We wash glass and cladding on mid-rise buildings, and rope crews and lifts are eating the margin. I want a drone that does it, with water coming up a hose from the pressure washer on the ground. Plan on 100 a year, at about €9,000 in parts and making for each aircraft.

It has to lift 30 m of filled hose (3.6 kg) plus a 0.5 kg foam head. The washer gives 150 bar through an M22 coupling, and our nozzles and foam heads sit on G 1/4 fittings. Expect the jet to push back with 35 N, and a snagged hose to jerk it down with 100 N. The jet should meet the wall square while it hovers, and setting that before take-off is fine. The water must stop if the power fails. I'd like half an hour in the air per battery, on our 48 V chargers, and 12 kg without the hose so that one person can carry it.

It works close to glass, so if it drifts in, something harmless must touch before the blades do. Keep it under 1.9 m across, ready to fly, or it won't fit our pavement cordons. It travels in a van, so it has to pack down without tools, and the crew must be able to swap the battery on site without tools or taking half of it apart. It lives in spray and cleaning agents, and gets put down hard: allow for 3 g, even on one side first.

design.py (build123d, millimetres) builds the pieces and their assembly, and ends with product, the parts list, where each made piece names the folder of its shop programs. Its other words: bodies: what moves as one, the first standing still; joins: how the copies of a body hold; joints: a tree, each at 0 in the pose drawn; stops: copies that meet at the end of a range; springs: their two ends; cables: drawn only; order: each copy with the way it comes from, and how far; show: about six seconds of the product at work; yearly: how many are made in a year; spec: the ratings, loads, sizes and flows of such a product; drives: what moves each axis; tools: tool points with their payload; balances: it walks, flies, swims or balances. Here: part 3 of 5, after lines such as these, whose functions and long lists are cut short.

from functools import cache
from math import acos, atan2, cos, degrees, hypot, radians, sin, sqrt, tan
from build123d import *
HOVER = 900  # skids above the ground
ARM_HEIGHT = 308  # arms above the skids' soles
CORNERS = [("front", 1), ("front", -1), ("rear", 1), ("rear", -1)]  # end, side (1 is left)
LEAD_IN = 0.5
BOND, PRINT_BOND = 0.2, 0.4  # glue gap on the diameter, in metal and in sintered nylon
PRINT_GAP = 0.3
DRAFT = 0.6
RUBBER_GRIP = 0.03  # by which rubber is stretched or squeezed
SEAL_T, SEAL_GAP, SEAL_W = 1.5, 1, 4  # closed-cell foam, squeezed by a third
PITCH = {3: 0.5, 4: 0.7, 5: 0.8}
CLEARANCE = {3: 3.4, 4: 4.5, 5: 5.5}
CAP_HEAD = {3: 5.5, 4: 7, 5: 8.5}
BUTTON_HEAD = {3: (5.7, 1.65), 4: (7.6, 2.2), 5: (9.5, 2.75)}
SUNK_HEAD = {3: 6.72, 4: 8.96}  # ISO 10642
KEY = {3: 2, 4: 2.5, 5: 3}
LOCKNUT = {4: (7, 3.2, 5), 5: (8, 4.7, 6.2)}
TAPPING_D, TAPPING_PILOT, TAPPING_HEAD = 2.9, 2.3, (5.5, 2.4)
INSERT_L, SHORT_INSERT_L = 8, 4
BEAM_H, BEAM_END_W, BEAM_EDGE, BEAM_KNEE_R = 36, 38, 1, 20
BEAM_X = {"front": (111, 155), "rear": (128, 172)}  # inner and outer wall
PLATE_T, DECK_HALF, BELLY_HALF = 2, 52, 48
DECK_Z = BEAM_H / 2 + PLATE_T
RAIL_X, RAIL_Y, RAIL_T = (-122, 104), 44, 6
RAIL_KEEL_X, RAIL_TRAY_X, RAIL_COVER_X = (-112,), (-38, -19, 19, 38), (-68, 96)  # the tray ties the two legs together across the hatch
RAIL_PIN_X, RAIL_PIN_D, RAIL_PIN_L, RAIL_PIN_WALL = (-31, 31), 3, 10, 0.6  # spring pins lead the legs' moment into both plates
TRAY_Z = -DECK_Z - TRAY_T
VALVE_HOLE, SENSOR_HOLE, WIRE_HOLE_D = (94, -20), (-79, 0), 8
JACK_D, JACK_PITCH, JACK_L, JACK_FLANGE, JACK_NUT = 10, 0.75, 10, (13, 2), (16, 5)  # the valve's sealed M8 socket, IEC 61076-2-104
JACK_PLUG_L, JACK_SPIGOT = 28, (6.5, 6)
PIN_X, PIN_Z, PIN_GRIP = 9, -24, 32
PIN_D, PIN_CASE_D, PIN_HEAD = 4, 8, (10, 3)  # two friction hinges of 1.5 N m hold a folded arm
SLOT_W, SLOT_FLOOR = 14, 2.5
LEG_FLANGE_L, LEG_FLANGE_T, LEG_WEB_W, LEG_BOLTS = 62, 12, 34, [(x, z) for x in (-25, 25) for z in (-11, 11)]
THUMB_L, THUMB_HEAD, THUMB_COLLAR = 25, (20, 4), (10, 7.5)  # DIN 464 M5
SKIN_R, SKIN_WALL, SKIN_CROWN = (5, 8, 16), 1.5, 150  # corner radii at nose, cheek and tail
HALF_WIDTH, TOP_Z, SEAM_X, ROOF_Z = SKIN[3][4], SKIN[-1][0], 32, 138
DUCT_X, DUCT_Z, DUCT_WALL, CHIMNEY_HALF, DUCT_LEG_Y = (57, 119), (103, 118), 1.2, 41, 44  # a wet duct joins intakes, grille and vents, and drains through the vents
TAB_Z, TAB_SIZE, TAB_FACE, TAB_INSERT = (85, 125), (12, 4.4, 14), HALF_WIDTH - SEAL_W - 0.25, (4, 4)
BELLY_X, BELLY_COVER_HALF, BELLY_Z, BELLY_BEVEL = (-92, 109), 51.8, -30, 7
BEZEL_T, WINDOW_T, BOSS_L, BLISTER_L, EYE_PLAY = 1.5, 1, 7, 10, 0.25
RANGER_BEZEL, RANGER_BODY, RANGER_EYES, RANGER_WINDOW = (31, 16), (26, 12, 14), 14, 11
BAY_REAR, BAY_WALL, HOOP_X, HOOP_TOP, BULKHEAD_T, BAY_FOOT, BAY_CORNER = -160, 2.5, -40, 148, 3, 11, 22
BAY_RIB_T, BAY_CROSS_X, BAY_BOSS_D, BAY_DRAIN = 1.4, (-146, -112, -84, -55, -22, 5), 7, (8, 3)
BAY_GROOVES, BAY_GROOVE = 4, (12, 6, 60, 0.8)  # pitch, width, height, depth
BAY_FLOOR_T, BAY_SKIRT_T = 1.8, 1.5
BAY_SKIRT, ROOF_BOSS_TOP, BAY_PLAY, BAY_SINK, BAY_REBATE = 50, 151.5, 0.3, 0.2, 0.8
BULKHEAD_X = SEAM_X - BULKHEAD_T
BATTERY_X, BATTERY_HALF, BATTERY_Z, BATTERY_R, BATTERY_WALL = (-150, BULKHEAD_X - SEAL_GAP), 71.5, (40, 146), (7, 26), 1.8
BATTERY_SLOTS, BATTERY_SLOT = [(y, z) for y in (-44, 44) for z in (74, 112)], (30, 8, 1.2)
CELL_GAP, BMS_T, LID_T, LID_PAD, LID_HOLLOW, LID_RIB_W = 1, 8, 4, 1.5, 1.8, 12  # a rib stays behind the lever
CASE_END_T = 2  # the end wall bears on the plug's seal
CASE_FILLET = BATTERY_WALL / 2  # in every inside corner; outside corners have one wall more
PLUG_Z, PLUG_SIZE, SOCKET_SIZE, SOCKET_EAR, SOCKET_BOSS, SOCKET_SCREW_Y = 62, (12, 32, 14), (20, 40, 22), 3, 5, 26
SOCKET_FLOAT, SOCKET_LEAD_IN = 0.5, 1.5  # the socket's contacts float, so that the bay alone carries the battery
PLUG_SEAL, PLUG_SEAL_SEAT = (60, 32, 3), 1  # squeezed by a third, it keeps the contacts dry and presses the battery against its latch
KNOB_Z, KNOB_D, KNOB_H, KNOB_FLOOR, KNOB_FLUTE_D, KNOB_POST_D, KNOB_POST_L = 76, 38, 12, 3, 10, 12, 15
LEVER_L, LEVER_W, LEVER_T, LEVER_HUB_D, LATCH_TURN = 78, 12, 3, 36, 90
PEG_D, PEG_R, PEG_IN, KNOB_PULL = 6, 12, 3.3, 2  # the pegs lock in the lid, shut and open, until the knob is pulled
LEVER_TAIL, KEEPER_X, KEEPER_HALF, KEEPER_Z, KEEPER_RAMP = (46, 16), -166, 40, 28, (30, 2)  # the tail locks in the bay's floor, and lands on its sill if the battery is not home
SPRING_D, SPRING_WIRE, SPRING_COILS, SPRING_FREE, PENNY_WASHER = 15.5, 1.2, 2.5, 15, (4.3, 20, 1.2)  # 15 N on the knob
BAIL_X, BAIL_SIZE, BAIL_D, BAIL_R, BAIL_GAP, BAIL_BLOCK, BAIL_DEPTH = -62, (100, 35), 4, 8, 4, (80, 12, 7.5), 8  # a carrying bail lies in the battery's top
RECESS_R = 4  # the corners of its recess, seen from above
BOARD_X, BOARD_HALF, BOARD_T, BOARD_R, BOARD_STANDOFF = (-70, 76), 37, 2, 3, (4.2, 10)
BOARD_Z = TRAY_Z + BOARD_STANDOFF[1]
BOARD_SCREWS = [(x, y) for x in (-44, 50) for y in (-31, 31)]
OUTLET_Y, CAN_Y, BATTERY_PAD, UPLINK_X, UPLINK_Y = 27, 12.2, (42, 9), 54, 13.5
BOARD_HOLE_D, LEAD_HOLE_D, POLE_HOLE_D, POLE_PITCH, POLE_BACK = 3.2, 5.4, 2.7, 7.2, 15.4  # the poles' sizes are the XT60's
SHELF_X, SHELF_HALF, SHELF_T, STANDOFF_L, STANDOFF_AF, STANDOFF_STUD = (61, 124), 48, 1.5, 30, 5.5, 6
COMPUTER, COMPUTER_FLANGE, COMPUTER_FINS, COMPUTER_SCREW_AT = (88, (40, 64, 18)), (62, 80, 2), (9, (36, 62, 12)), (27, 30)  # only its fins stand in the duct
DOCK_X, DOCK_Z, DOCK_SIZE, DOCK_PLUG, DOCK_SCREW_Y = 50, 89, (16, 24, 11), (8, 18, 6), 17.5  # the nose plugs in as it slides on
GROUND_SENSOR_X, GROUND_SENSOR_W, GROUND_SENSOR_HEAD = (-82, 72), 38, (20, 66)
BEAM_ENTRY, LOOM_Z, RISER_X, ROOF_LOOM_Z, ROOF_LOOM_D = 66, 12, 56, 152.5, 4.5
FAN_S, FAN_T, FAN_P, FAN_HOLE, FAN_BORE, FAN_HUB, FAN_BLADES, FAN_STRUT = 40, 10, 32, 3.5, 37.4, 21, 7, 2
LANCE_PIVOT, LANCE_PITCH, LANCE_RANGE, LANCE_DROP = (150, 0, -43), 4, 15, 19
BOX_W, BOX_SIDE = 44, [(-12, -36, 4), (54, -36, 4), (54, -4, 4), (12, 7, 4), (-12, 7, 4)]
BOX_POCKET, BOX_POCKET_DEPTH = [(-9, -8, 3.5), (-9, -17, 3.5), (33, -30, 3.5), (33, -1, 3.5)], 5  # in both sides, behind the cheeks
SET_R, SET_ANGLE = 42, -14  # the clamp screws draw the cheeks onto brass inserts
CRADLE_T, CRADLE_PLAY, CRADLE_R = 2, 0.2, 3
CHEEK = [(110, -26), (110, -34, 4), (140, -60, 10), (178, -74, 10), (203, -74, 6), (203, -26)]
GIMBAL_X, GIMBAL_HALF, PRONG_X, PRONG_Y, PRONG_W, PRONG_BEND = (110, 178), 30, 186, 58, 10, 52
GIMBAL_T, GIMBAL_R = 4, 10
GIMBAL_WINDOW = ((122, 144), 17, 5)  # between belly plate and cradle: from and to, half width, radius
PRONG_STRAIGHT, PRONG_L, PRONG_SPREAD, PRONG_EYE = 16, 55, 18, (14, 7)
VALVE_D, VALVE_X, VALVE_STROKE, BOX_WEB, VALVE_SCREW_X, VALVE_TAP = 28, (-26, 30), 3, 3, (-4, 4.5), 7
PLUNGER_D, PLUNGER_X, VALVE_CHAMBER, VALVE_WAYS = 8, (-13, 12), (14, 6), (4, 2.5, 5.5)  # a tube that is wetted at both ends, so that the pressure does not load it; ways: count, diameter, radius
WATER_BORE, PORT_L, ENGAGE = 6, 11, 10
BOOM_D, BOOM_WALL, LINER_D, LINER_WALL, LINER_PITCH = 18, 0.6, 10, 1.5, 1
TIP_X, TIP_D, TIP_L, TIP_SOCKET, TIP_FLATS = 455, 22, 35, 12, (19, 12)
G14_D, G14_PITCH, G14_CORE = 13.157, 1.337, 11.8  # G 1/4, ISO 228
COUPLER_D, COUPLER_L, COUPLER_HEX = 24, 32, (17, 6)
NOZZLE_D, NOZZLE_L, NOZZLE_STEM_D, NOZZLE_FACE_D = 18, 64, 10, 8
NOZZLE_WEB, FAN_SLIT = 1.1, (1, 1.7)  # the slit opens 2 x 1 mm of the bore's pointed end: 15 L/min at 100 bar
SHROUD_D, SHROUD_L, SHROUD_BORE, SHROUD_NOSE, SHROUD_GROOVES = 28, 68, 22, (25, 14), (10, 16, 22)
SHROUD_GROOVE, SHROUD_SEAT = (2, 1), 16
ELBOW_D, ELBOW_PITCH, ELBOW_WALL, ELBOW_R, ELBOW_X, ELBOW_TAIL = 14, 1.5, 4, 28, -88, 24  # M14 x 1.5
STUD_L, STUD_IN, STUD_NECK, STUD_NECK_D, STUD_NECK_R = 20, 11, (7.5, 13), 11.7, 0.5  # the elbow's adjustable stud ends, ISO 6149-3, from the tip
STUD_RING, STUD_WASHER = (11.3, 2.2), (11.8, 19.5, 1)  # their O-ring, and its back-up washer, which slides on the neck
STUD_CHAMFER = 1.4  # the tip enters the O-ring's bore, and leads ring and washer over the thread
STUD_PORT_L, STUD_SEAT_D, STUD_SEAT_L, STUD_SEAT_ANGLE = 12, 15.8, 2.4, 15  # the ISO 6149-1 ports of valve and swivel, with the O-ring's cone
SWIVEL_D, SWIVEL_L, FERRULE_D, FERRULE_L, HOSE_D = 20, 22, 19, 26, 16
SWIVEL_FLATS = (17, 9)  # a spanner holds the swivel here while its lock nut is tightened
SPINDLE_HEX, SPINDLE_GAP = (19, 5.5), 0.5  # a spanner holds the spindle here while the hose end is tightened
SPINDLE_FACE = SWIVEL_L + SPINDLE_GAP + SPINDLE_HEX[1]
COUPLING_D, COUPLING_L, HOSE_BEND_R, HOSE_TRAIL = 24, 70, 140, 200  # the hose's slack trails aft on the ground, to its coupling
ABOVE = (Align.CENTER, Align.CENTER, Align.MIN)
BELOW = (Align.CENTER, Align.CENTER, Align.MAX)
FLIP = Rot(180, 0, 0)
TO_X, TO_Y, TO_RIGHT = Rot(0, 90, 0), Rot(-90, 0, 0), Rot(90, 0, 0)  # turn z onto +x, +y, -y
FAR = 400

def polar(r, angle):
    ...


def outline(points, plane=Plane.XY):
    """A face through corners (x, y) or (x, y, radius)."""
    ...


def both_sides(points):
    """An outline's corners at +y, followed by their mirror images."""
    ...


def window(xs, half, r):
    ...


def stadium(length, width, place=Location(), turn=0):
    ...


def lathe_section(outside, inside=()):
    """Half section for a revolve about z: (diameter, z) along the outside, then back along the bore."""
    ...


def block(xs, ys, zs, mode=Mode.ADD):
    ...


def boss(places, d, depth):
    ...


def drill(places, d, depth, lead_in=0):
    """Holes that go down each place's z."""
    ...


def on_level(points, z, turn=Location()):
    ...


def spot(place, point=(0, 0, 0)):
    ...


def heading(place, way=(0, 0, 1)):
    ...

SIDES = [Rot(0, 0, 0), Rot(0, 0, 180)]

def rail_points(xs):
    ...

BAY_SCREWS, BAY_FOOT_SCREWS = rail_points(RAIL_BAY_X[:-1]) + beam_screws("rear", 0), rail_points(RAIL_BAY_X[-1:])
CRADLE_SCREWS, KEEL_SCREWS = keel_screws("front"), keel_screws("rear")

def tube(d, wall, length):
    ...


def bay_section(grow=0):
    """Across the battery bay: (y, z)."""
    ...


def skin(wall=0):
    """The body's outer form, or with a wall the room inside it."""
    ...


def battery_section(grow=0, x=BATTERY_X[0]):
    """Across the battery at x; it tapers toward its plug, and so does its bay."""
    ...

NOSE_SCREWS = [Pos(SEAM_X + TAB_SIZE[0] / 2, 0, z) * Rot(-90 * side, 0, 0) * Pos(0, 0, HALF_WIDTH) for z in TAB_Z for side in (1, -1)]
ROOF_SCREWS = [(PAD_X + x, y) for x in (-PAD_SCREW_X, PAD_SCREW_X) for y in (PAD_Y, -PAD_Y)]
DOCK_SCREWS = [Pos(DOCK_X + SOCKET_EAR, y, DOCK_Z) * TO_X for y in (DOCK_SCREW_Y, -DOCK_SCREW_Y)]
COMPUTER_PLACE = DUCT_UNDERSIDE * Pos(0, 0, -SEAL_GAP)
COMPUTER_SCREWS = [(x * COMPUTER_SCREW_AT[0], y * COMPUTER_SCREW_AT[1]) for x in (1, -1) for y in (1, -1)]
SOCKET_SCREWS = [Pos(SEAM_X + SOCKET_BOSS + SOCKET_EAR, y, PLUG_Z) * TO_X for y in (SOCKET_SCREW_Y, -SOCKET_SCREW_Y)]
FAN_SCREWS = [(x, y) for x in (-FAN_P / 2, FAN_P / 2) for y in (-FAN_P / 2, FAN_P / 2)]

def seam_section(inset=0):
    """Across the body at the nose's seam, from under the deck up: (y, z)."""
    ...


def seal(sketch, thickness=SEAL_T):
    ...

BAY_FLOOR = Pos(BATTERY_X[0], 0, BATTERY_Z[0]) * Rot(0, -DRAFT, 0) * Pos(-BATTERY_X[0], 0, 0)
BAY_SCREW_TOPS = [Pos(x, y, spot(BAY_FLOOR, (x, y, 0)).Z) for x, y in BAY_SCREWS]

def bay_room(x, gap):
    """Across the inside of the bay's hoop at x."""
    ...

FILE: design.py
def bay_hoop(gap=0):
    """Its two walls stand in rebates along the floor's edges; with a gap it cuts them."""
    with BuildPart() as part:
        extrude(Pos(HOOP_X - gap, 0, 0) * bay_section(gap), amount=BULKHEAD_X - HOOP_X + gap, dir=(1, 0, 0))
        with Locations(BAY_FLOOR * Pos(0, 0, -BAY_REBATE - gap)):
            Box(FAR, FAR, FAR, align=BELOW, mode=Mode.SUBTRACT)
        loft([bay_room(x, gap) for x in (HOOP_X - gap, BULKHEAD_X)], mode=Mode.SUBTRACT)
    return part.part


PLUG_SEAL_PLACE = Plane((BULKHEAD_X + PLUG_SEAL_SEAT, 0, PLUG_Z), x_dir=(0, 1, 0), z_dir=(-1, 0, 0)).location
ROOF_LOOM = Pos(BULKHEAD_X, 0, ROOF_LOOM_Z) * TO_X


def plug_seal_plan(grow=0):
    return window((-PLUG_SEAL[0] / 2 - grow, PLUG_SEAL[0] / 2 + grow), PLUG_SEAL[1] / 2 + grow, 5)


def make_plug_seal():
    return seal(plug_seal_plan() - window((-PLUG_SIZE[1] / 2 - 1.5, PLUG_SIZE[1] / 2 + 1.5), PLUG_SIZE[2] / 2 + 1.5, 1), PLUG_SEAL[2])


def bulkhead():
    """It closes the nose from behind: as wide as the body up to the roof, and inside the roof above."""
    with BuildPart() as crown:
        add(skin(SKIN_WALL + PRINT_GAP))
        block((BULKHEAD_X, SEAM_X), (-FAR, FAR), (ROOF_Z - PRINT_GAP, FAR), Mode.INTERSECT)
    with BuildPart() as part:
        extrude(Plane.YZ.offset(BULKHEAD_X) * seam_section(), amount=BULKHEAD_T, dir=(1, 0, 0))
        block((0, FAR), (-FAR, FAR), (DECK_Z, ROOF_Z - PRINT_GAP), Mode.INTERSECT)
        add(crown.part)
    return part.part


def make_bay_floor():
    low, lid, front = BATTERY_Z[0], BATTERY_X[0], BULKHEAD_X - PRINT_BOND / 2
    zs, land, edge = (DECK_Z, low + BAY_FLOOR_T), lid - LEVER_T, LEVER_TAIL[1] / 2 + PRINT_GAP
    keeper = outline([(lid + PRINT_GAP, edge), (land, edge), (land, -edge), (land - KEEPER_RAMP[1], -KEEPER_RAMP[0]), (lid + PRINT_GAP, -KEEPER_RAMP[0])], Plane.XY.offset(KEEPER_Z))
    with BuildPart() as ribs:
        for x in BAY_CROSS_X:
            block((x - BAY_RIB_T / 2, x + BAY_RIB_T / 2), (-FAR, FAR), zs)
        extrude(bay_section(-2), amount=FAR, both=True, mode=Mode.INTERSECT)
    with BuildPart() as part:
        extrude(Pos(0, 0, DECK_Z) * window((BAY_REAR + 1, front), BAY_SKIRT, 4), amount=zs[1] - zs[0], dir=(0, 0, 1))
        extrude(Pos(0, 0, DECK_Z) * window((BAY_REAR + 1 + BAY_SKIRT_T, front - BAY_RIB_T), BAY_SKIRT - BAY_SKIRT_T, 4 - BAY_SKIRT_T), amount=zs[1] - zs[0], dir=(0, 0, 1), mode=Mode.SUBTRACT)
        add(ribs.part)
        boss(on_level(BAY_SCREWS, zs[1]), BAY_BOSS_D, zs[1] - zs[0])
        with Locations(BAY_FLOOR * Pos(0, 0, -BAY_FLOOR_T / 2)):
            Box(FAR, FAR, FAR, align=ABOVE, mode=Mode.SUBTRACT)
        extrude(BAY_FLOOR * outline(both_sides([(BAY_REAR, HALF_WIDTH - 0.5, BAY_CORNER), (SEAM_X, HALF_WIDTH - 0.5)])), amount=BAY_FLOOR_T, dir=(0, 0, -1))
        block((front, FAR), (-FAR, FAR), (-FAR, FAR), Mode.SUBTRACT)
        add(bay_hoop(PRINT_BOND / 2), mode=Mode.SUBTRACT)
        extrude(Pos(0, 0, KEEPER_Z) * window((KEEPER_X, BAY_CROSS_X[0]), KEEPER_HALF, 4), amount=low - KEEPER_Z - PRINT_GAP, dir=(0, 0, 1))
        extrude(keeper, amount=low - KEEPER_Z + 1, dir=(0, 0, 1), mode=Mode.SUBTRACT)
        block((BAY_REAR, land), (-BAY_DRAIN[0] / 2, BAY_DRAIN[0] / 2), (DECK_Z, DECK_Z + BAY_DRAIN[1]), Mode.SUBTRACT)
        drill([p * Pos(0, 0, 1) for p in BAY_SCREW_TOPS], CLEARANCE[3], low, lead_in=(SUNK_HEAD[3] - CLEARANCE[3]) / 2 + BAY_SINK + 1)
    return part.part


def make_battery_bay():
    """Hoop and bulkhead. They are bonded to the floor's edges and front wall: apart, the two take half the room in the powder bed."""
    low, (pitch, width, high, deep) = BATTERY_Z[0], BAY_GROOVE
    with BuildPart() as part:
        add(bay_hoop())
        add(bulkhead())
        for side in (1, -1):
            block((SEAM_X - 1.5, SEAM_X + BAY_FOOT), (side * (RAIL_Y - 4.5), side * (DECK_HALF - SEAL_W - PRINT_GAP)), (DECK_Z, DECK_Z + BAY_WALL))
            for z in TAB_Z:
                loft([outline([(side * y, z + h) for y, h in ((TAB_FACE, -half), (TAB_FACE, half), (TAB_FACE - thick, half), (TAB_FACE - thick, -half))], Plane.YZ.offset(x))
                      for x, half, thick in ((SEAM_X, TAB_SIZE[2] / 2, TAB_SIZE[1]), (SEAM_X + TAB_SIZE[0], TAB_SIZE[2] / 2 - 1, TAB_SIZE[1] - 0.3))])
            with Locations(((HOOP_X + SEAM_X) / 2, side * HALF_WIDTH, (low + ROOF_Z) / 2 + 5)), GridLocations(pitch, 0, BAY_GROOVES, 1):
                Box(width, 2 * deep, high, mode=Mode.SUBTRACT)
        with Locations((SEAM_X, 0, PLUG_Z)):
            Box(2 * BULKHEAD_T, PLUG_SIZE[1] + 2, PLUG_SIZE[2] + 2, mode=Mode.SUBTRACT)
        extrude(PLUG_SEAL_PLACE * plug_seal_plan(PRINT_GAP), amount=PLUG_SEAL_SEAT, dir=(-1, 0, 0), mode=Mode.SUBTRACT)
        boss(on_level(ROOF_SCREWS, ROOF_BOSS_TOP), BAY_BOSS_D, ROOF_BOSS_TOP - HOOP_TOP)
        boss([p * Pos(0, 0, -SOCKET_EAR) for p in SOCKET_SCREWS], BAY_BOSS_D, SOCKET_BOSS)
        boss([p * Pos(0, 0, -SOCKET_EAR) for p in DOCK_SCREWS], BAY_BOSS_D, DOCK_X - SEAM_X)
        drill([ROOF_LOOM * FLIP], WIRE_HOLE_D, BULKHEAD_T)
        drill(on_level(BAY_FOOT_SCREWS, DECK_Z + BAY_WALL), CLEARANCE[3], BAY_WALL)
        drill(on_level(ROOF_SCREWS, ROOF_BOSS_TOP), TAPPING_PILOT, 10)
        drill(NOSE_SCREWS, TAB_INSERT[0], 10)
        drill(SOCKET_SCREWS + DOCK_SCREWS, TAPPING_PILOT, SOCKET_EAR + SOCKET_BOSS + BULKHEAD_T - 0.5)
    return part.part


def belly_section(inset):
    half, low = BELLY_COVER_HALF - inset, BELLY_Z + inset
    top = BEAM_H / 2 - PRINT_GAP + inset
    points = [(half, top), (half, low + BELLY_BEVEL - inset / 2, 3), (half - BELLY_BEVEL + inset / 2, low, 3)]
    return outline([*points, *[(-p[0], *p[1:]) for p in reversed(points)]], Plane.YZ)


COVER_SEAT = TRAY_Z - 6


def ground_sensor_plan(grow=0):
    (x0, x1), (length, width), half = GROUND_SENSOR_X, GROUND_SENSOR_HEAD, GROUND_SENSOR_W / 2 + grow
    return outline(both_sides([(x0 - grow, width / 2 + grow, 4), (x0 + length + grow, width / 2 + grow, 4), (x0 + length + grow, half, 4), (x1 + grow, half, 4)]))


def make_belly_cover():
    with BuildPart() as part:
        extrude(Pos(BELLY_X[0], 0, 0) * belly_section(0), amount=BELLY_X[1] - BELLY_X[0])
        extrude(Pos(BELLY_X[0] + SKIN_WALL, 0, 0) * belly_section(SKIN_WALL), amount=BELLY_X[1] - BELLY_X[0] - 2 * SKIN_WALL, mode=Mode.SUBTRACT)
        for x, y in rail_points(RAIL_COVER_X):
            block((x - 6, x + 6), (y - 4.5, y + 4.5), (TRAY_Z, COVER_SEAT))
            boss([Pos(x, y * 0.97, TRAY_Z)], 9, TRAY_Z - BELLY_Z - 1)
        for side in (1, -1):  # skirts up to both beams keep the spray off the board
            for xs in ((PRINT_GAP - BEAM_X["rear"][0], BELLY_X[0] + 1), (BELLY_X[1] - 1, BEAM_X["front"][0] - PRINT_GAP)):
                block(xs, (side * BELLY_HALF, side * (BELLY_HALF + PRINT_GAP + SKIN_WALL)), (-DECK_Z, BEAM_H / 2 - PRINT_GAP))
        block((-FAR, FAR), (-BELLY_HALF - PRINT_GAP, BELLY_HALF + PRINT_GAP), (-DECK_Z, FAR), Mode.SUBTRACT)
        block((-LEG_FLANGE_L / 2 - PRINT_GAP, LEG_FLANGE_L / 2 + PRINT_GAP), (-FAR, FAR), (-BEAM_H / 2, FAR), Mode.SUBTRACT)
        extrude(Pos(0, 0, BELLY_Z) * ground_sensor_plan(PRINT_GAP), amount=SKIN_WALL, dir=(0, 0, 1), mode=Mode.SUBTRACT)
        drill(on_level(rail_points(RAIL_COVER_X), TRAY_Z), CLEARANCE[3], 20)
        drill(on_level(rail_points(RAIL_COVER_X), COVER_SEAT), BUTTON_HEAD[3][0] + 1, 20)
        drill(on_level([VALVE_HOLE], BELLY_Z, FLIP), JACK_D + 2, SKIN_WALL, LEAD_IN)
    return part.part


# ================================================================ Battery
KNOB = Pos(BATTERY_X[0], 0, KNOB_Z) * Rot(0, -90, 0)  # z points aft, x up
LID_X, CASE_FLOOR = BATTERY_X[0] + LID_T, BATTERY_X[1] - CASE_END_T
PEGS = [(PEG_R, 0), (-PEG_R, 0)]
PEG_TRIM = degrees(PRINT_GAP / PEG_R)


BATTERY_TOP = Pos(BATTERY_X[0], 0, BATTERY_Z[1]) * Rot(0, DRAFT, 0) * Pos(-BATTERY_X[0], 0, 0)
BAIL = BATTERY_TOP * Pos(BAIL_X, 0, BAIL_D / 2 - BAIL_DEPTH)


def bail_recess(wall=0):
    """It runs out at the battery's front, the way the mould draws."""
    start, sections = BAIL_X - BAIL_SIZE[0] / 2 - BAIL_D, []
    for x in (start - wall, SEAM_X):
        grow = wall + (x - start) * tan(radians(DRAFT))
        left, right, floor = BAIL_SIZE[1] + BAIL_D + grow, -BAIL_BLOCK[1] / 2 - 1 - grow, -BAIL_DEPTH - wall
        sections.append(BATTERY_TOP * outline([(left, floor), (left, 1), (right, 1), (right, floor)], Plane.YZ.offset(x)))
    with BuildPart() as part:
        loft(sections)
        fillet(part.faces().sort_by(Axis.X)[0].edges().sort_by(SortBy.LENGTH)[:2], RECESS_R + wall)
        fillet(part.faces().sort_by(Axis.Z)[0].edges().sort_by(Axis.X)[:-1], CASE_FILLET + wall)
    return part.part


def case_form(wall=0):
    """The case's outer form, or with a wall the room inside it."""
    r = CASE_FILLET + BATTERY_WALL - wall
    with BuildPart() as part:
        loft([battery_section(-wall, x) for x in (LID_X, CASE_FLOOR if wall else BATTERY_X[1])])
        add(bail_recess(wall), mode=Mode.SUBTRACT)
        top = max(part.faces().filter_by(lambda face: face.normal_at().Z > 0.99), key=lambda face: face.center().Z)
        fillet(top.edges().filter_by(lambda edge: abs(edge.center().Y) < BATTERY_HALF - BATTERY_R[1] - 1 and LID_X + 1 < edge.center().X < CASE_FLOOR - 1), r)
        fillet(part.faces().sort_by(Axis.X)[-1].edges(), r)
    return part.part


def case_room():
    return case_form(BATTERY_WALL)


def make_battery_case():
    with BuildPart() as part:
        add(case_form())
        add(case_room(), mode=Mode.SUBTRACT)
        with Locations((CASE_FLOOR, 0, PLUG_Z)):
            Box(4 * BATTERY_WALL, PLUG_SIZE[1] + PRINT_GAP, PLUG_SIZE[2] + PRINT_GAP, mode=Mode.SUBTRACT)
    return part.part


def make_battery_lid():
    with BuildPart() as part:
        extrude(battery_section(0, LID_X), amount=LID_T, dir=(-1, 0, 0))
        chamfer(part.faces().sort_by(Axis.X)[0].edges(), 2)
        extrude(battery_section(-BATTERY_WALL - 0.15, LID_X), amount=LID_T, dir=(1, 0, 0))
        hollow = battery_section(-BATTERY_WALL - 1.6, LID_X)
        extrude(hollow, amount=LID_T, dir=(1, 0, 0), mode=Mode.SUBTRACT)
        extrude(hollow - Plane.YZ.offset(LID_X) * window((-LID_RIB_W / 2, LID_RIB_W / 2), FAR, 1), amount=LID_HOLLOW, dir=(-1, 0, 0), mode=Mode.SUBTRACT)
        for y, z in BATTERY_SLOTS:
            extrude(stadium(*BATTERY_SLOT[:2], Pos(BATTERY_X[0], y, z) * TO_X, 90), amount=2 * BATTERY_SLOT[2], mode=Mode.SUBTRACT)
        boss([KNOB * Pos(0, 0, KNOB_POST_L)], KNOB_POST_D - PRINT_GAP, KNOB_POST_L)
        drill([KNOB * Pos(0, 0, KNOB_POST_L)], 5, INSERT_L + 1.5)
        boss([KNOB * Pos(0, 0, LID_HOLLOW - LID_T)], LEVER_HUB_D, LID_HOLLOW + LID_PAD)
        with BuildSketch(mode=Mode.PRIVATE) as track:  # the pulled knob's pegs run in these, and stop at their ends
            for start in (PEG_TRIM, PEG_TRIM + 180):
                SlotArc(CenterArc((0, 0), PEG_R, start, LATCH_TURN - 2 * PEG_TRIM, mode=Mode.PRIVATE), PEG_D + 2 * PRINT_GAP)
        extrude(KNOB * track.sketch, amount=PEG_IN - KNOB_PULL + PRINT_GAP, dir=(1, 0, 0), mode=Mode.SUBTRACT)
        ends = [polar(PEG_R, start + turn) for start in (0, 180) for turn in (PEG_TRIM, LATCH_TURN - PEG_TRIM)]
        drill([KNOB * p for p in on_level(ends, 0)], PEG_D + 2 * PRINT_GAP, PEG_IN + PRINT_GAP)
    return part.part


def make_cell_pack():
    """Thirteen pouch cells, their monitor board and the blade plug."""
    x1, cells = CASE_FLOOR - BMS_T, 13
    with BuildPart() as part:
        extrude(battery_section(-BATTERY_WALL - 0.1, x1), amount=x1 - LID_X - LID_PAD, dir=(-1, 0, 0))
        add(bail_recess(BATTERY_WALL + CASE_FILLET), mode=Mode.SUBTRACT)
        with Locations(((LID_X + x1) / 2, 0, BATTERY_Z[1])), GridLocations(0, 2 * (BATTERY_HALF - 2 * BATTERY_WALL) / cells, 1, cells - 1):
            Box(x1 - LID_X, CELL_GAP, 16, mode=Mode.SUBTRACT)
        block((x1, CASE_FLOOR), (-45, 45), (PLUG_Z - 12, PLUG_Z + 50))
        block((x1, SEAM_X + PLUG_SIZE[0]), (-PLUG_SIZE[1] / 2, PLUG_SIZE[1] / 2), (PLUG_Z - PLUG_SIZE[2] / 2, PLUG_Z + PLUG_SIZE[2] / 2))
    return part.part


def make_battery_bail():
    (length, width), end = BAIL_SIZE, BAIL_GAP / 2
    with BuildPart() as part:
        with BuildLine():
            FilletPolyline((end, 0), (length / 2, 0), (length / 2, width), (-length / 2, width), (-length / 2, 0), (-end, 0), radius=BAIL_R)
        with BuildSketch(Plane.YZ.offset(end)):
            Circle(BAIL_D / 2)
        sweep()
    return part.part


def make_bail_block():
    """It is bonded over the bail's ends."""
    (length, width, high), bore = BAIL_BLOCK, BAIL_D + PRINT_BOND
    with BuildPart() as part:
        block((-length / 2, length / 2), (-width / 2, width / 2), (-BAIL_D / 2, high - BAIL_D / 2))
        chamfer(part.faces().sort_by(Axis.Z)[-1].edges(), 1)
        drill([Pos(length / 2, 0, 0) * TO_X], bore, length)
        block((-length, length), (-bore / 2, bore / 2), (-BAIL_D, 0), Mode.SUBTRACT)
    return part.part


def floating_socket(place, size, plug, ears_at, screws):
    """A socket that runs from place along +x, with a funnel for a plug that comes in blind."""
    ahead, (depth, width, height) = (Align.MIN, Align.CENTER, Align.CENTER), plug
    with BuildPart() as part:
        with Locations(place):
            Box(*size, align=ahead)
            with Locations((ears_at, 0, 0)):
                Box(SOCKET_EAR, 2 * abs(screws[0].position.Y) + 10, 8, align=ahead)
            Box(depth + 0.5, width + 2 * SOCKET_FLOAT, height + 2 * SOCKET_FLOAT, align=ahead, mode=Mode.SUBTRACT)
        for x, grow in ((0, SOCKET_FLOAT + SOCKET_LEAD_IN), (SOCKET_LEAD_IN, SOCKET_FLOAT)):
            with BuildSketch(Plane(place * Plane.YZ.offset(x).location)):
                Rectangle(width + 2 * grow, height + 2 * grow)
        loft(mode=Mode.SUBTRACT)
        for side in (1, -1):  # sprung contacts, drawn as they lie on the plug
            rest, back = side * height / 2, side * (height / 2 + SOCKET_FLOAT)
            extrude(place * outline([(SOCKET_LEAD_IN, back), (2 * SOCKET_LEAD_IN, rest), (depth - 1, rest), (depth - 1, back)], Plane.XZ), amount=width / 4, both=True)
        drill(screws, CLEARANCE[3], SOCKET_EAR)
    return part.part


def make_battery_socket():
    return floating_socket(Pos(SEAM_X, 0, PLUG_Z), SOCKET_SIZE, PLUG_SIZE, SOCKET_BOSS, SOCKET_SCREWS)


def make_nose_socket():
    return floating_socket(Pos(DOCK_X + DOCK_SIZE[0], 0, DOCK_Z) * SIDES[1], DOCK_SIZE, DOCK_PLUG, DOCK_SIZE[0] - SOCKET_EAR, DOCK_SCREWS)


def make_latch_lever():
    with BuildPart() as part:
        with BuildSketch() as sketch:
            Circle(LEVER_HUB_D / 2)
            for way, (length, width) in ((1, (LEVER_L, LEVER_W)), (-1, LEVER_TAIL)):
                with Locations((way * length / 2, 0)):
                    SlotOverall(length, width)
            fillet(sketch.vertices().filter_by_position(Axis.X, -LEVER_HUB_D / 2 + 0.1, LEVER_HUB_D / 2 - 0.1), 6)
        extrude(amount=LEVER_T)
        drill([Pos(0, 0, LEVER_T)], KNOB_POST_D + 0.1, LEVER_T)
        drill(on_level(PEGS, LEVER_T), PEG_D + PRINT_GAP, LEVER_T)
    return part.part


SPRING_L = KNOB_POST_L - LEVER_T - KNOB_FLOOR


def make_latch_knob():
    """Pulled, it stops on the washer."""
    with BuildPart() as part:
        Cylinder(KNOB_D / 2, KNOB_H, align=ABOVE)
        chamfer(part.edges().group_by(Axis.Z)[-1], 2)
        with PolarLocations(KNOB_D / 2 + KNOB_FLUTE_D / 2 - 1.5, 8):
            Cylinder(KNOB_FLUTE_D / 2, KNOB_H, align=ABOVE, mode=Mode.SUBTRACT)
        drill([Pos(0, 0, KNOB_H)], PENNY_WASHER[1] + 1, KNOB_H + LEVER_T + KNOB_PULL - KNOB_POST_L)
        drill([Pos(0, 0, KNOB_H)], SPRING_D + 1, KNOB_H - KNOB_FLOOR)
        drill([Pos(0, 0, KNOB_H)], KNOB_POST_D + 0.1, KNOB_H)
        boss(on_level(PEGS, 0), PEG_D, LEVER_T + PEG_IN)
    return part.part


def make_latch_spring():
    return tube(SPRING_D, SPRING_WIRE, SPRING_L)


# ================================================================ Electrics and sensors
def make_power_board():
    with BuildPart() as part:
        extrude(window(BOARD_X, BOARD_HALF, BOARD_R), amount=BOARD_T)
        drill(on_level(BOARD_SCREWS, BOARD_T), BOARD_HOLE_D, BOARD_T)
        drill(on_level([(BATTERY_PAD[0], side * BATTERY_PAD[1]) for side in (1, -1)], BOARD_T), LEAD_HOLE_D, BOARD_T)
        for x in (BOARD_X[0] + POLE_BACK, BOARD_X[1] - POLE_BACK):
            drill(on_level([(x, side * OUTLET_Y + pole * POLE_PITCH / 2) for side in (1, -1) for pole in (1, -1)], BOARD_T), POLE_HOLE_D, BOARD_T)
    return part.part


def keyed(width, height, z, x=0):
    """A connector's section across x, with one side bevelled as its key."""
    key = height / 3
    return outline([(-width / 2, z), (width / 2 - key, z), (width / 2, z + key), (width / 2, z + height - key), (width / 2 - key, z + height), (-width / 2, z + height)], Plane.YZ.offset(x))


def board_socket(size):
    """It lies on z = 0, with its mouth at x = 0."""
    length, width, height = size
    with BuildPart() as part:
        block((-length, 0), (-width / 2, width / 2), (0, height))
        extrude(keyed(width - 1.6, height - 1.6, 0.8), amount=-length / 2, mode=Mode.SUBTRACT)
    return part.part


def cable_plug(size):
    length, width, height = size
    with BuildPart() as part:
        extrude(keyed(width, height, 0), amount=length * 0.75)
        extrude(keyed(width - 1.6, height - 1.6, 0.8), amount=-length / 2)
    return part.part


def case(size):
    with BuildPart() as part:
        Box(*size, align=ABOVE)
        fillet(part.edges().filter_by(Axis.Z), 3)
    return part.part


def make_vision_computer():
    """Its origin is the flange's sealing face; its plug points aft."""
    (length, _, high), (gaps, fins), flange = COMPUTER[1], COMPUTER_FINS, COMPUTER_FLANGE[2]
    with BuildPart() as part:
        add(Pos(0, 0, -flange) * case(COMPUTER_FLANGE))
        add(Pos(0, 0, -flange - high) * case(COMPUTER[1]))
        Box(*fins, align=ABOVE)
        with Locations((0, 0, fins[2])), GridLocations(fins[0] / (gaps + 0.4), 0, gaps, 1):
            Box(0.6 * fins[0] / (gaps + 0.4), fins[1], fins[2] - DUCT_WALL - SEAL_GAP, align=BELOW, mode=Mode.SUBTRACT)
        with Locations((-length / 2, 0, DOCK_Z - COMPUTER_PLACE.position.Z)):
            Box(*DOCK_PLUG, align=(Align.MAX, Align.CENTER, Align.CENTER))
        drill(on_level(COMPUTER_SCREWS, 0), CLEARANCE[3], flange)
    return part.part


def make_valve_socket():
    with BuildPart() as part:
        revolve(lathe_section([(JACK_D, -JACK_L), (JACK_D, 0), (JACK_FLANGE[0], 0), JACK_FLANGE]), Axis.Z)
        drill([Pos(0, 0, -JACK_L) * FLIP], *JACK_SPIGOT)
    return part.part


def make_valve_plug():
    with BuildPart() as part:
        revolve(lathe_section([(JACK_D - 5, -JACK_PLUG_L), (JACK_D - 1, -2 * JACK_PLUG_L / 3), (JACK_D - 1, -JACK_PLUG_L / 3), (JACK_D, -JACK_PLUG_L / 3), (JACK_D, 0), (JACK_SPIGOT[0], 0), JACK_SPIGOT]), Axis.Z)
    return part.part


def make_ground_sensor():
    with BuildPart() as part:
        extrude(ground_sensor_plan(), amount=TRAY_Z - BELLY_Z - 0.5, dir=(0, 0, -1))
        drill(on_level([(x, 0) for x in (GROUND_SENSOR_X[0] + 20, -12, 8, GROUND_SENSOR_X[1] - 20)], BELLY_Z - TRAY_Z + 0.5, FLIP), 13, 1)
    return part.part


def eye_body(eye):
    bezel, body, length, glass = eye
    with BuildPart() as part:
        revolve(lathe_section([(body - 1, -length), (body, LEAD_IN - length), (body, 0), (bezel, 0), (bezel, LEAD_IN), (bezel - 3, BEZEL_T)]), Axis.Z)
        if glass:
            drill([Pos(0, 0, BEZEL_T)], glass, WINDOW_T)
    return part.part


def lens(d):
    with BuildPart() as part:
        with BuildSketch(Plane.XZ):
            with BuildLine():
                Polyline((0, WINDOW_T + d / 10), (0, 0), (d / 2, 0), (d / 2, WINDOW_T))
                TangentArc((0, WINDOW_T + d / 10), (d / 2, WINDOW_T), tangent=(1, 0))
            make_face()
        revolve(axis=Axis.Z)
    return part.part


RANGER_POINTS = [(-RANGER_EYES / 2, 0), (RANGER_EYES / 2, 0)]


def make_range_finder():
    with BuildPart() as part:
        extrude(stadium(*RANGER_BEZEL), amount=BEZEL_T)
        extrude(stadium(*RANGER_BODY[:2]), amount=-RANGER_BODY[2])
        drill(on_level(RANGER_POINTS, BEZEL_T), RANGER_WINDOW, WINDOW_T)
    return part.part


def make_fan_frame():
    with BuildPart() as part:
        extrude(window((-FAN_S / 2, FAN_S / 2), FAN_S / 2, 3.4), amount=FAN_T)
        drill([Pos(0, 0, FAN_T)], FAN_BORE, FAN_T)
        drill(on_level(FAN_SCREWS, FAN_T), FAN_HOLE, FAN_T)
        Cylinder(FAN_HUB / 2, FAN_STRUT, align=ABOVE)
        with PolarLocations((FAN_HUB + FAN_BORE) / 4, 3):
            Box((FAN_BORE - FAN_HUB) / 2 + 2, 3, FAN_STRUT, align=ABOVE)
    return part.part


def make_fan_rotor():
    low, high = FAN_STRUT + 0.1, FAN_T - 0.5
    with BuildPart() as part:
        with Locations((0, 0, (low + high) / 2)):
            Cylinder(FAN_HUB / 2, high - low)
            with PolarLocations((FAN_HUB + FAN_BORE) / 4 - 1.2, FAN_BLADES):
                Box((FAN_BORE - FAN_HUB) / 2, 8, 0.8, rotation=(42, 0, 0))
    return part.part


# ================================================================ Lance
CRADLE_TOP = -DECK_Z - GIMBAL_T
CRADLE_HALF = BOX_W / 2 + CRADLE_PLAY + CRADLE_T
SET_SLOT_W = 5.4


def cheek_cuts():
    """The pivot's hole and the clamp screw's slot in a cheek: (x, z)."""
    trim = degrees((SET_SLOT_W - 5) / 2 / SET_R)
    with BuildSketch() as sketch:
        with Locations((LANCE_PIVOT[0], LANCE_PIVOT[2])):
            Circle(SET_SLOT_W / 2)
            SlotArc(CenterArc((0, 0), SET_R, SET_ANGLE - LANCE_RANGE + trim, 2 * (LANCE_RANGE - trim), mode=Mode.PRIVATE), SET_SLOT_W)
    return sketch.sketch


def make_cradle():
    half, r, t, foot = CRADLE_HALF, CRADLE_R, CRADLE_T, CHEEK[3][1]
    channel = [(half, foot), (half, CRADLE_TOP, r + t), (-half, CRADLE_TOP, r + t), (-half, foot), (t - half, foot), (t - half, CRADLE_TOP - t, r), (half - t, CRADLE_TOP - t, r), (half - t, foot)]
    with BuildPart() as part:
        extrude(outline(channel, Plane.YZ), amount=FAR)
        extrude(outline([(CHEEK[0][0], 0), *CHEEK[1:-1], (CHEEK[-1][0], 0)], Plane.XZ), amount=FAR, both=True, mode=Mode.INTERSECT)
        extrude(Plane.XZ * cheek_cuts(), amount=FAR, both=True, mode=Mode.SUBTRACT)
        drill(on_level(CRADLE_SCREWS, CRADLE_TOP), CLEARANCE[4], t)
    return part.part


def gimbal_plan(end):
    """The bracket's flat middle, with both prongs running on to x = end."""
    (x0, x1), outer, inner = GIMBAL_X, PRONG_Y + PRONG_W / 2, PRONG_Y - PRONG_W / 2
    edge = [(x0, GIMBAL_HALF - 10, 4), (x1 - 32, GIMBAL_HALF - 6, 20), (x1, outer, 10), (end, outer), (end, inner), (x1 + 2, inner, 4), (x1 - 12, GIMBAL_HALF, 10)]
    with BuildSketch() as sketch:
        add(outline(both_sides(edge)))
        add(window(*GIMBAL_WINDOW), mode=Mode.SUBTRACT)
    return sketch.sketch


def prong_plan(side):
    """A prong beyond its bend."""
    half, eye = PRONG_W / 2, (PRONG_L, side * (PRONG_Y + PRONG_SPREAD))
    with BuildSketch() as sketch:
        add(outline([(0, side * (PRONG_Y + half)), (PRONG_STRAIGHT, side * (PRONG_Y + half)), (eye[0], eye[1] + side * (half - 1)),
                     (eye[0], eye[1] - side * (half - 1)), (PRONG_STRAIGHT, side * (PRONG_Y - half)), (0, side * (PRONG_Y - half))]))
        with Locations(eye):
            Circle(PRONG_EYE[0] / 2)
            Circle(PRONG_EYE[1] / 2, mode=Mode.SUBTRACT)
    return sketch.sketch


def make_gimbal_bracket():
    """The airframe's camera mount; its two eyes stay empty while the lance is fitted."""
    fold = Axis((PRONG_X, 0, -GIMBAL_R), (0, 1, 0))
    with BuildPart() as part:
        extrude(gimbal_plan(PRONG_X), amount=GIMBAL_T)
        revolve(part.faces().group_by(Axis.X)[-1], fold, PRONG_BEND)
        for side in (1, -1):
            extrude((Pos(PRONG_X, 0, 0) * prong_plan(side)).rotate(fold, PRONG_BEND), amount=GIMBAL_T)
        drill(on_level(CRADLE_SCREWS, GIMBAL_T), CLEARANCE[4], GIMBAL_T)
    return part.part

SET_X, SET_Z = polar(SET_R, SET_ANGLE)
BOX_REAR, BOX_FRONT = BOX_SIDE[0][0], BOX_SIDE[1][0]
BOOM_X = VALVE_X[1] + BOX_WEB
VALVE_SCREWS = [Pos(x, 0, BOX_SIDE[0][1]) * FLIP for x in VALVE_SCREW_X]
VALVE_TAPS = [Pos(VALVE_D / 2, 0, x) * TO_X for x in VALVE_SCREW_X]
BOX_MOUTHS = [Pos(BOX_REAR, 0, -LANCE_DROP) * TO_X * FLIP, Pos(BOX_FRONT, 0, -LANCE_DROP) * TO_X]
BOX_SET_HOLES = [Pos(SET_X, 0, SET_Z) * Rot(90 * side, 0, 0) * Pos(0, 0, BOX_W / 2) for side in (1, -1)]


def make_valve_box():
    with BuildPart() as part:
        extrude(outline(BOX_SIDE, Plane.XZ), amount=BOX_W / 2, both=True)
        for side in (1, -1):
            extrude(outline(BOX_POCKET, Plane.XZ.offset(side * BOX_W / 2)), amount=BOX_POCKET_DEPTH, dir=(0, side, 0), mode=Mode.SUBTRACT)
        rear, front = BOX_MOUTHS
        drill([Pos(0, 0, PRINT_GAP / 2) * rear], VALVE_D + PRINT_GAP, VALVE_X[1] - BOX_REAR, LEAD_IN)  # its screws draw the valve onto the bore's bottom
        drill([front], BOOM_D + PRINT_BOND, BOX_FRONT - BOOM_X, LEAD_IN)
        drill([front], LINER_D + 1, BOX_FRONT - VALVE_X[1])
        drill([Pos(0, BOX_W / 2, 0) * TO_Y], 5 + PRINT_GAP, BOX_W)
        drill(BOX_SET_HOLES, 6, INSERT_L + 2)
        drill(VALVE_SCREWS, CLEARANCE[4], VALVE_D / 2)
    return part.part


def stud_port(face):
    """(diameter, z) along a port for the elbow, from its face to the water way."""
    throat = STUD_SEAT_D - 2 * STUD_SEAT_L * tan(radians(STUD_SEAT_ANGLE))
    return [(d, face + z) for d, z in [(STUD_SEAT_D, 0), (throat, STUD_SEAT_L), (ELBOW_D, STUD_SEAT_L + (throat - ELBOW_D) / 2), (ELBOW_D, STUD_PORT_L), (WATER_BORE, STUD_PORT_L)]]


def make_valve_body():
    (x0, x1), (chamber, length), (ways, way_d, way_r) = VALVE_X, VALVE_CHAMBER, VALVE_WAYS
    d, stop, seat, outlet = VALVE_D - 0.08, PLUNGER_X[0], PLUNGER_X[1] + VALVE_STROKE, VALVE_X[1] - PORT_L
    inside = [*stud_port(x0), (WATER_BORE, stop), (PLUNGER_D, stop), (PLUNGER_D, seat - length), (chamber, seat - length),
              (chamber, outlet - 0.5), (WATER_BORE, outlet - 0.5), (WATER_BORE, outlet), (LINER_D, outlet), (LINER_D, x1)]
    with BuildPart() as part:
        revolve(lathe_section([(d - 2, x0), (d, x0 + 1), (d, x1 - 1), (d - 2, x1)], inside), Axis.Z)
        boss([Pos(0, 0, seat) * FLIP], chamber + 1, 1.5)
        drill(on_level([polar(way_r, 360 / ways * k) for k in range(ways)], seat, FLIP), way_d, 1.5)
        drill(VALVE_TAPS, 4, VALVE_TAP)
    return part.part


def make_valve_plunger():
    with BuildPart() as part:
        revolve(lathe_section([(PLUNGER_D - 0.04, x) for x in PLUNGER_X], [(WATER_BORE, x) for x in PLUNGER_X]), Axis.Z)
    return part.part


BOOM_L = TIP_X + TIP_SOCKET - BOOM_X
LINER_X = VALVE_X[1] - ENGAGE
LINER_L = TIP_X + TIP_SOCKET + ENGAGE - LINER_X
LINER_THREAD_L = ENGAGE + 3


def make_boom():
    return tube(BOOM_D, BOOM_WALL, BOOM_L)


def make_liner():
    with BuildPart() as part:
        add(tube(LINER_D, LINER_WALL, LINER_L))
        chamfer(part.edges().filter_by(GeomType.CIRCLE).group_by(SortBy.RADIUS)[-1], 1.5 * LEAD_IN)
    return part.part


TIP_RELIEF = 2.5
TIP_OUTSIDE = [(TIP_D - 1, 0), (TIP_D, LEAD_IN), (TIP_D, TIP_L - 1), (TIP_D - 2, TIP_L), (G14_CORE - 0.6, TIP_L), (G14_CORE - 0.6, TIP_L + TIP_RELIEF),
               (G14_D, TIP_L + TIP_RELIEF), (G14_D, TIP_L + ENGAGE - 1), (G14_D - 2, TIP_L + ENGAGE)]
TIP_INSIDE = [(BOOM_D + BOND + 2 * LEAD_IN, 0), (BOOM_D + BOND, LEAD_IN), (BOOM_D + BOND, TIP_SOCKET), (LINER_D, TIP_SOCKET), (LINER_D, TIP_SOCKET + ENGAGE + 2),
              (LINER_D - LINER_PITCH, TIP_SOCKET + ENGAGE + 2), (LINER_D - LINER_PITCH, TIP_SOCKET + ENGAGE + 4), (WATER_BORE, TIP_SOCKET + ENGAGE + 4), (WATER_BORE, TIP_L + ENGAGE)]


def make_lance_tip():
    with BuildPart() as part:
        revolve(lathe_section(TIP_OUTSIDE, TIP_INSIDE), Axis.Z)
        with Locations((0, 0, TIP_L)), PolarLocations(TIP_FLATS[0] / 2 + TIP_D / 2, 2):
            Box(TIP_D, TIP_D, TIP_FLATS[1], align=BELOW, mode=Mode.SUBTRACT)
    return part.part


def make_coupler_socket():
    d, length = COUPLER_D, COUPLER_L
    with BuildPart() as part:
        revolve(lathe_section([(d - 4, 0), (d - 4, 12), (d, 13), (d, length - 1), (d - 2, length)],
                              [(G14_D, 0), (G14_D, PORT_L), (WATER_BORE, PORT_L), (WATER_BORE, 14), (12, 14), (12, length)]), Axis.Z)
    return part.part


def make_coupler_plug():
    face = COUPLER_L + COUPLER_HEX[1]
    with BuildPart() as part:
        revolve(lathe_section([(12, 14), (12, face), (G14_D, face), (G14_D, face + ENGAGE)]), Axis.Z)
        with BuildSketch(Plane.XY.offset(COUPLER_L)):
            RegularPolygon(COUPLER_HEX[0] / 2, 6, major_radius=False)
        extrude(amount=COUPLER_HEX[1])
        drill([Pos(0, 0, face + ENGAGE)], WATER_BORE, FAR)
    return part.part


NOZZLE_TAP = ENGAGE + 2.5
NOZZLE_BORE_END = NOZZLE_L - NOZZLE_WEB - WATER_BORE / 2 / tan(radians(59))  # where the drill's 118 degree point begins
NOZZLE_OUTSIDE = [(NOZZLE_D - BOND - 2 * LEAD_IN, 0), (NOZZLE_D - BOND, LEAD_IN), (NOZZLE_D - BOND, SHROUD_SEAT), (NOZZLE_STEM_D, SHROUD_SEAT + 3),
                  (NOZZLE_STEM_D, NOZZLE_L - 2), (NOZZLE_FACE_D, NOZZLE_L)]
NOZZLE_INSIDE = [(G14_D, 0), (G14_D, NOZZLE_TAP), (G14_CORE, NOZZLE_TAP), (G14_CORE, NOZZLE_TAP + 2.5), (WATER_BORE, NOZZLE_TAP + 2.5),
                 (WATER_BORE, NOZZLE_BORE_END), (0, NOZZLE_L - NOZZLE_WEB), (0, NOZZLE_L)]


def make_nozzle():
    with BuildPart() as part:
        revolve(lathe_section(NOZZLE_OUTSIDE, NOZZLE_INSIDE), Axis.Z)
        with Locations((0, 0, NOZZLE_L)):  # spreads the jet into a fan
            Box(2 * NOZZLE_D, *FAN_SLIT, align=BELOW, mode=Mode.SUBTRACT)
    return part.part


SHROUD_SHOULDER = SHROUD_L - SHROUD_NOSE[1]
SHROUD_OUTSIDE = [(SHROUD_D - 2, 0), (SHROUD_D, 1), (SHROUD_D, SHROUD_SHOULDER), (SHROUD_NOSE[0], SHROUD_SHOULDER), (SHROUD_NOSE[0], SHROUD_L)]
SHROUD_INSIDE = [(NOZZLE_D, 0), (NOZZLE_D, SHROUD_SEAT), (SHROUD_BORE, SHROUD_SEAT), (SHROUD_BORE, SHROUD_L)]


def make_nozzle_shroud():
    with BuildPart() as part:
        revolve(lathe_section(SHROUD_OUTSIDE, SHROUD_INSIDE), Axis.Z)
        for z in SHROUD_GROOVES:
            add(Pos(0, 0, z) * tube(SHROUD_D + 2, 1 + SHROUD_GROOVE[1], SHROUD_GROOVE[0]), mode=Mode.SUBTRACT)
    return part.part


ELBOW_RUN = VALVE_X[0] + STUD_IN - ELBOW_X - ELBOW_R
ELBOW_TIPS = [TO_X * FLIP, Pos(-ELBOW_RUN - ELBOW_R, 0, -ELBOW_R - ELBOW_TAIL)]  # z runs into the tube


def make_elbow():
    """It starts in the valve, runs along -x and turns down."""
    with BuildPart() as part:
        with BuildLine(Plane.XZ):
            FilletPolyline((0, 0), (-ELBOW_RUN - ELBOW_R, 0), (-ELBOW_RUN - ELBOW_R, -ELBOW_R - ELBOW_TAIL), radius=ELBOW_R)
        with BuildSketch(Plane.YZ):
            Circle(ELBOW_D / 2)
            Circle(ELBOW_D / 2 - ELBOW_WALL, mode=Mode.SUBTRACT)
        sweep()
        chamfer([end.outer_wire().edge() for end in part.faces().filter_by(GeomType.PLANE)], STUD_CHAMFER)
        neck = outline([*[(STUD_NECK_D / 2, z, STUD_NECK_R) for z in STUD_NECK], *[(ELBOW_D, z) for z in reversed(STUD_NECK)]], Plane.XZ)
        for tip in ELBOW_TIPS:
            revolve(tip * neck, tip.z_axis, mode=Mode.SUBTRACT)
    return part.part


def make_elbow_washer():
    """It goes over the thread as a wider ring, and is swaged in on the neck."""
    return ring(*STUD_WASHER)


def make_swivel_body():
    with BuildPart() as part:
        revolve(lathe_section([(SWIVEL_D - 2 * LEAD_IN, 0), (SWIVEL_D, LEAD_IN), (SWIVEL_D, SWIVEL_L - 1), (SWIVEL_D - 2, SWIVEL_L)],
                              [*stud_port(0), (WATER_BORE, PORT_L + 2), (12, PORT_L + 2), (12, SWIVEL_L)]), Axis.Z)
        with Locations((0, 0, SWIVEL_L)), PolarLocations(SWIVEL_FLATS[0] / 2 + SWIVEL_D / 2, 2):
            Box(SWIVEL_D, SWIVEL_D, SWIVEL_FLATS[1], align=BELOW, mode=Mode.SUBTRACT)
    return part.part


def make_swivel_spindle():
    with BuildPart() as part:
        revolve(lathe_section([(11.95, PORT_L + 2), (11.95, SPINDLE_FACE), (ELBOW_D, SPINDLE_FACE), (ELBOW_D, SPINDLE_FACE + ENGAGE)]), Axis.Z)
        with BuildSketch(Plane.XY.offset(SPINDLE_FACE)):
            RegularPolygon(SPINDLE_HEX[0] / 2, 6, major_radius=False)
        extrude(amount=-SPINDLE_HEX[1])
        drill([Pos(0, 0, FAR / 2)], WATER_BORE, FAR)
    return part.part


def make_hose_end():
    with BuildPart() as part:
        with BuildSketch():
            RegularPolygon(FERRULE_D / 2, 6, major_radius=False)
        extrude(amount=PORT_L + 1)
        Cylinder(FERRULE_D / 2 - 0.5, FERRULE_L, align=ABOVE)
        drill([FLIP], ELBOW_D, PORT_L)
        drill([FLIP], WATER_BORE, FERRULE_L)
    return part.part


def make_hose_coupling():
    d, length = COUPLING_D, COUPLING_L
    with BuildPart() as part:
        revolve(lathe_section([(d, 0), (d, 0.4 * length), (d - 8, 0.45 * length), (d - 8, 0.6 * length), (d - 5, 0.6 * length), (d - 5, length)], [(WATER_BORE, 0), (WATER_BORE, length)]), Axis.Z)
    return part.part


# ================================================================ Standard parts
def key_socket(across, top, depth):
    with BuildSketch(Plane.XY.offset(top)) as sketch:
        RegularPolygon(across / 2, 6, major_radius=False)
    extrude(sketch.sketch, amount=-depth, mode=Mode.SUBTRACT)


def shank(d, length):
    return [(d - 1.2 * PITCH[d], -length), (d, 0.6 * PITCH[d] - length)]


def cap_screw(d, length):
    with BuildPart() as part:
        revolve(lathe_section([*shank(d, length), (d, 0), (CAP_HEAD[d], 0), (CAP_HEAD[d], 0.9 * d), (CAP_HEAD[d] - 0.2 * d, d)]), Axis.Z)
        key_socket(KEY[d] + (1 if d == 5 else 0.5), d, 0.55 * d)
    return part.part


def button_screw(d, length):
    head, high = BUTTON_HEAD[d]
    with BuildPart() as part:
        revolve(lathe_section([*shank(d, length), (d, 0), (head, 0), (head, 0.15 * high), (0.8 * head, 0.6 * high), (0.45 * head, high)]), Axis.Z)
        key_socket(KEY[d], high, 0.6 * high)
    return part.part


def sunk_screw(d, length):
    with BuildPart() as part:
        revolve(lathe_section([*shank(d, length), (d, (d - SUNK_HEAD[d]) / 2), (SUNK_HEAD[d], 0)]), Axis.Z)
        key_socket(KEY[d], 0, 0.38 * d)
    return part.part


def tapping_screw(length):
    head, high = TAPPING_HEAD
    with BuildPart() as part:
        revolve(lathe_section([(0.6, -length), (TAPPING_D, 2.3 - length), (TAPPING_D, 0), (head, 0), (head, 0.58 * high), (0.65 * head, high)]), Axis.Z)
        with Locations((0, 0, high)), PolarLocations(0, 2, angular_range=180):
            Box(3, 0.7, high / 2, align=BELOW, mode=Mode.SUBTRACT)
    return part.part


def make_hinge_case():
    length, (head, high) = (PIN_GRIP - SLOT_W) / 2, PIN_HEAD
    with BuildPart() as part:
        revolve(lathe_section([(PIN_CASE_D - 2 * LEAD_IN, -length), (PIN_CASE_D, LEAD_IN - length), (PIN_CASE_D, 0), (head, 0), (head, high - LEAD_IN), (head - 2 * LEAD_IN, high)]), Axis.Z)
        drill([Location()], PIN_D, length)
    return part.part


def make_hinge_pin():
    tip = LEAD_IN - PIN_GRIP / 2
    with BuildPart() as part:
        revolve(lathe_section([(PIN_D - 2 * LEAD_IN, tip), (PIN_D, tip + LEAD_IN), (PIN_D, 0)]), Axis.Z)
    return part.part


def dowel(d, length):
    with BuildPart() as part:
        Cylinder(d / 2, length, align=ABOVE)
        chamfer(part.edges().filter_by(GeomType.CIRCLE), d / 10)
    return part.part


def make_thumb_screw():
    (head, thick), (collar, rise) = THUMB_HEAD, THUMB_COLLAR
    with BuildPart() as part:
        revolve(lathe_section([*shank(5, THUMB_L), (5, 0), (collar, 0), (collar, rise), (head - 1, rise), (head, rise + 0.5), (head, rise + thick - 0.5), (head - 1, rise + thick)]), Axis.Z)
    return part.part


def locknut(d):
    flats, metal, high = LOCKNUT[d]
    with BuildPart() as part:
        with BuildSketch():
            RegularPolygon(flats / 2, 6, major_radius=False)
        extrude(amount=metal)
        Cylinder(0.45 * flats, high, align=ABOVE)
        drill([Pos(0, 0, high)], d, high)
    return part.part


def thin_nut(d, flats, high):
    with BuildPart() as part:
        with BuildSketch():
            RegularPolygon(flats / 2, 6, major_radius=False)
        extrude(amount=high)
        revolve(lathe_section([(flats, 0), (1.2 * flats, flats / 12), (1.2 * flats, high - flats / 12), (flats, high)], [(d, 0), (d, high)]), Axis.Z, mode=Mode.INTERSECT)
    return part.part


def make_rail_pin():
    with BuildPart() as part:
        Cylinder(RAIL_PIN_D / 2, RAIL_PIN_L, align=BELOW)
        chamfer(part.edges().filter_by(GeomType.CIRCLE), RAIL_PIN_WALL / 2)
        drill([Location()], RAIL_PIN_D - 2 * RAIL_PIN_WALL, RAIL_PIN_L)
        block((-0.2, 0.2), (-RAIL_PIN_D, 0), (-RAIL_PIN_L, 0), Mode.SUBTRACT)
    return part.part


def make_shelf_standoff():
    with BuildPart() as part:
        with BuildSketch():
            RegularPolygon(STANDOFF_AF / 2, 6, major_radius=False)
        extrude(amount=STANDOFF_L)
        boss([Location()], 3, STANDOFF_STUD)
        drill([Pos(0, 0, STANDOFF_L)], 3, 8)
    return part.part


def ring(bore, d, width):
    return tube(d, (d - bore) / 2, width)


def sleeve(bore, hole, length):
    return ring(bore, hole * (1 + RUBBER_GRIP), length)


def o_ring(bore, cord):
    with BuildPart() as part:
        Torus((bore + cord) / 2, cord / 2)
    return part.part


def insert(d, length=INSERT_L):
    with BuildPart() as part:
        boss([Location()], d + 1, length)
        drill([Location()], d, length)
    return part.part


def wave_washer(bore, d, sheet, high):
    def wave(radius):
        rise = (high - sheet) / 2
        return Edge.make_spline([(*polar(radius, a), rise + rise * cos(radians(3 * a))) for a in range(0, 360, 10)], periodic=True)

    with BuildPart() as part:
        extrude(Face.make_surface_from_curves(wave(bore / 2), wave(d / 2)), amount=sheet, dir=(0, 0, 1))
    return part.part


# ================================================================ Putting it together
AIR = Pos(0, 0, HOVER + ARM_HEIGHT)
UP, DOWN, AHEAD, AFT, LEFT, RIGHT = (0, 0, 1), (0, 0, -1), (1, 0, 0), (-1, 0, 0), (0, 1, 0), (0, -1, 0)
HERE = [Location()]
PLACES, BODIES, JOINS, JOINTS, STOPS, DRIVES, CABLES, SPRINGS = {}, {"frame": []}, [], [], [], [], [], []


def xyz(vector):
    return [round(v, 4) for v in vector]


def last(piece, back=0):
    """The name of the copy of a piece that was put in last."""
    return f"{piece}-{len(PLACES[piece]) - back}"


def put(piece, places, body="frame", way=UP, travel=30, join=None):
    """Places copies of a piece and gives their steps; way is in the piece's own axes, join is (piece, how)."""
    steps = []
    for place in places:
        PLACES.setdefault(piece, []).append(AIR * place)
        BODIES.setdefault(body, []).append(last(piece))
        if join:
            JOINS.append([last(piece), last(join[0]), join[1]])
        steps.append({"put": [last(piece)], "from": xyz(heading(place, way)), "travel": travel})
    return steps


def together(*steps):
    return [{**steps[0][0], "put": [name for some in steps for step in some for name in step["put"]]}]


def group(name, steps, way, travel):
    return [{"group": name, "steps": [{"put": steps[0]["put"]}, *steps[1:]]}, {"put": ["@" + name], "from": xyz(way), "travel": travel}]


def joint(name, kind, on, place, axis=UP, **more):
    JOINTS.append({"name": name, "type": kind, "on": on, "moves": name, "at": xyz(spot(AIR * place)), "axis": xyz(heading(place, axis)), **more})


def stop(name, at, first, second):
    STOPS.append({"joint": name, "at": at, "between": [first, second]})


def node(point, way, place=Location(), body="frame"):
    return [body, xyz(spot(AIR * place, point)), xyz(heading(place, way).normalized())]


def cable(d, finish, *nodes):
    CABLES.append({"d": d, "finish": finish, "through": list(nodes)})


def corner_name(end, side):
    return f"{end} {'left' if side > 0 else 'right'}"


def eye(piece, glass, place, host):
    return put(piece, [place], join=(host, "glue")) + put(glass, [place * Pos(0, 0, BEZEL_T - WINDOW_T)], join=(piece, "glue"))


def at_edge(end, y, inset=0):
    """A socket's mouth at the power board's front or rear edge."""
    return Pos(BOARD_X[end == "front"], y, BOARD_TOP) * SIDES[end == "rear"] * Pos(-inset, 0, 0)


BOARD_TOP = BOARD_Z + BOARD_T
OUTLETS = {(end, side): at_edge(end, side * OUTLET_Y) for end, side in CORNERS}
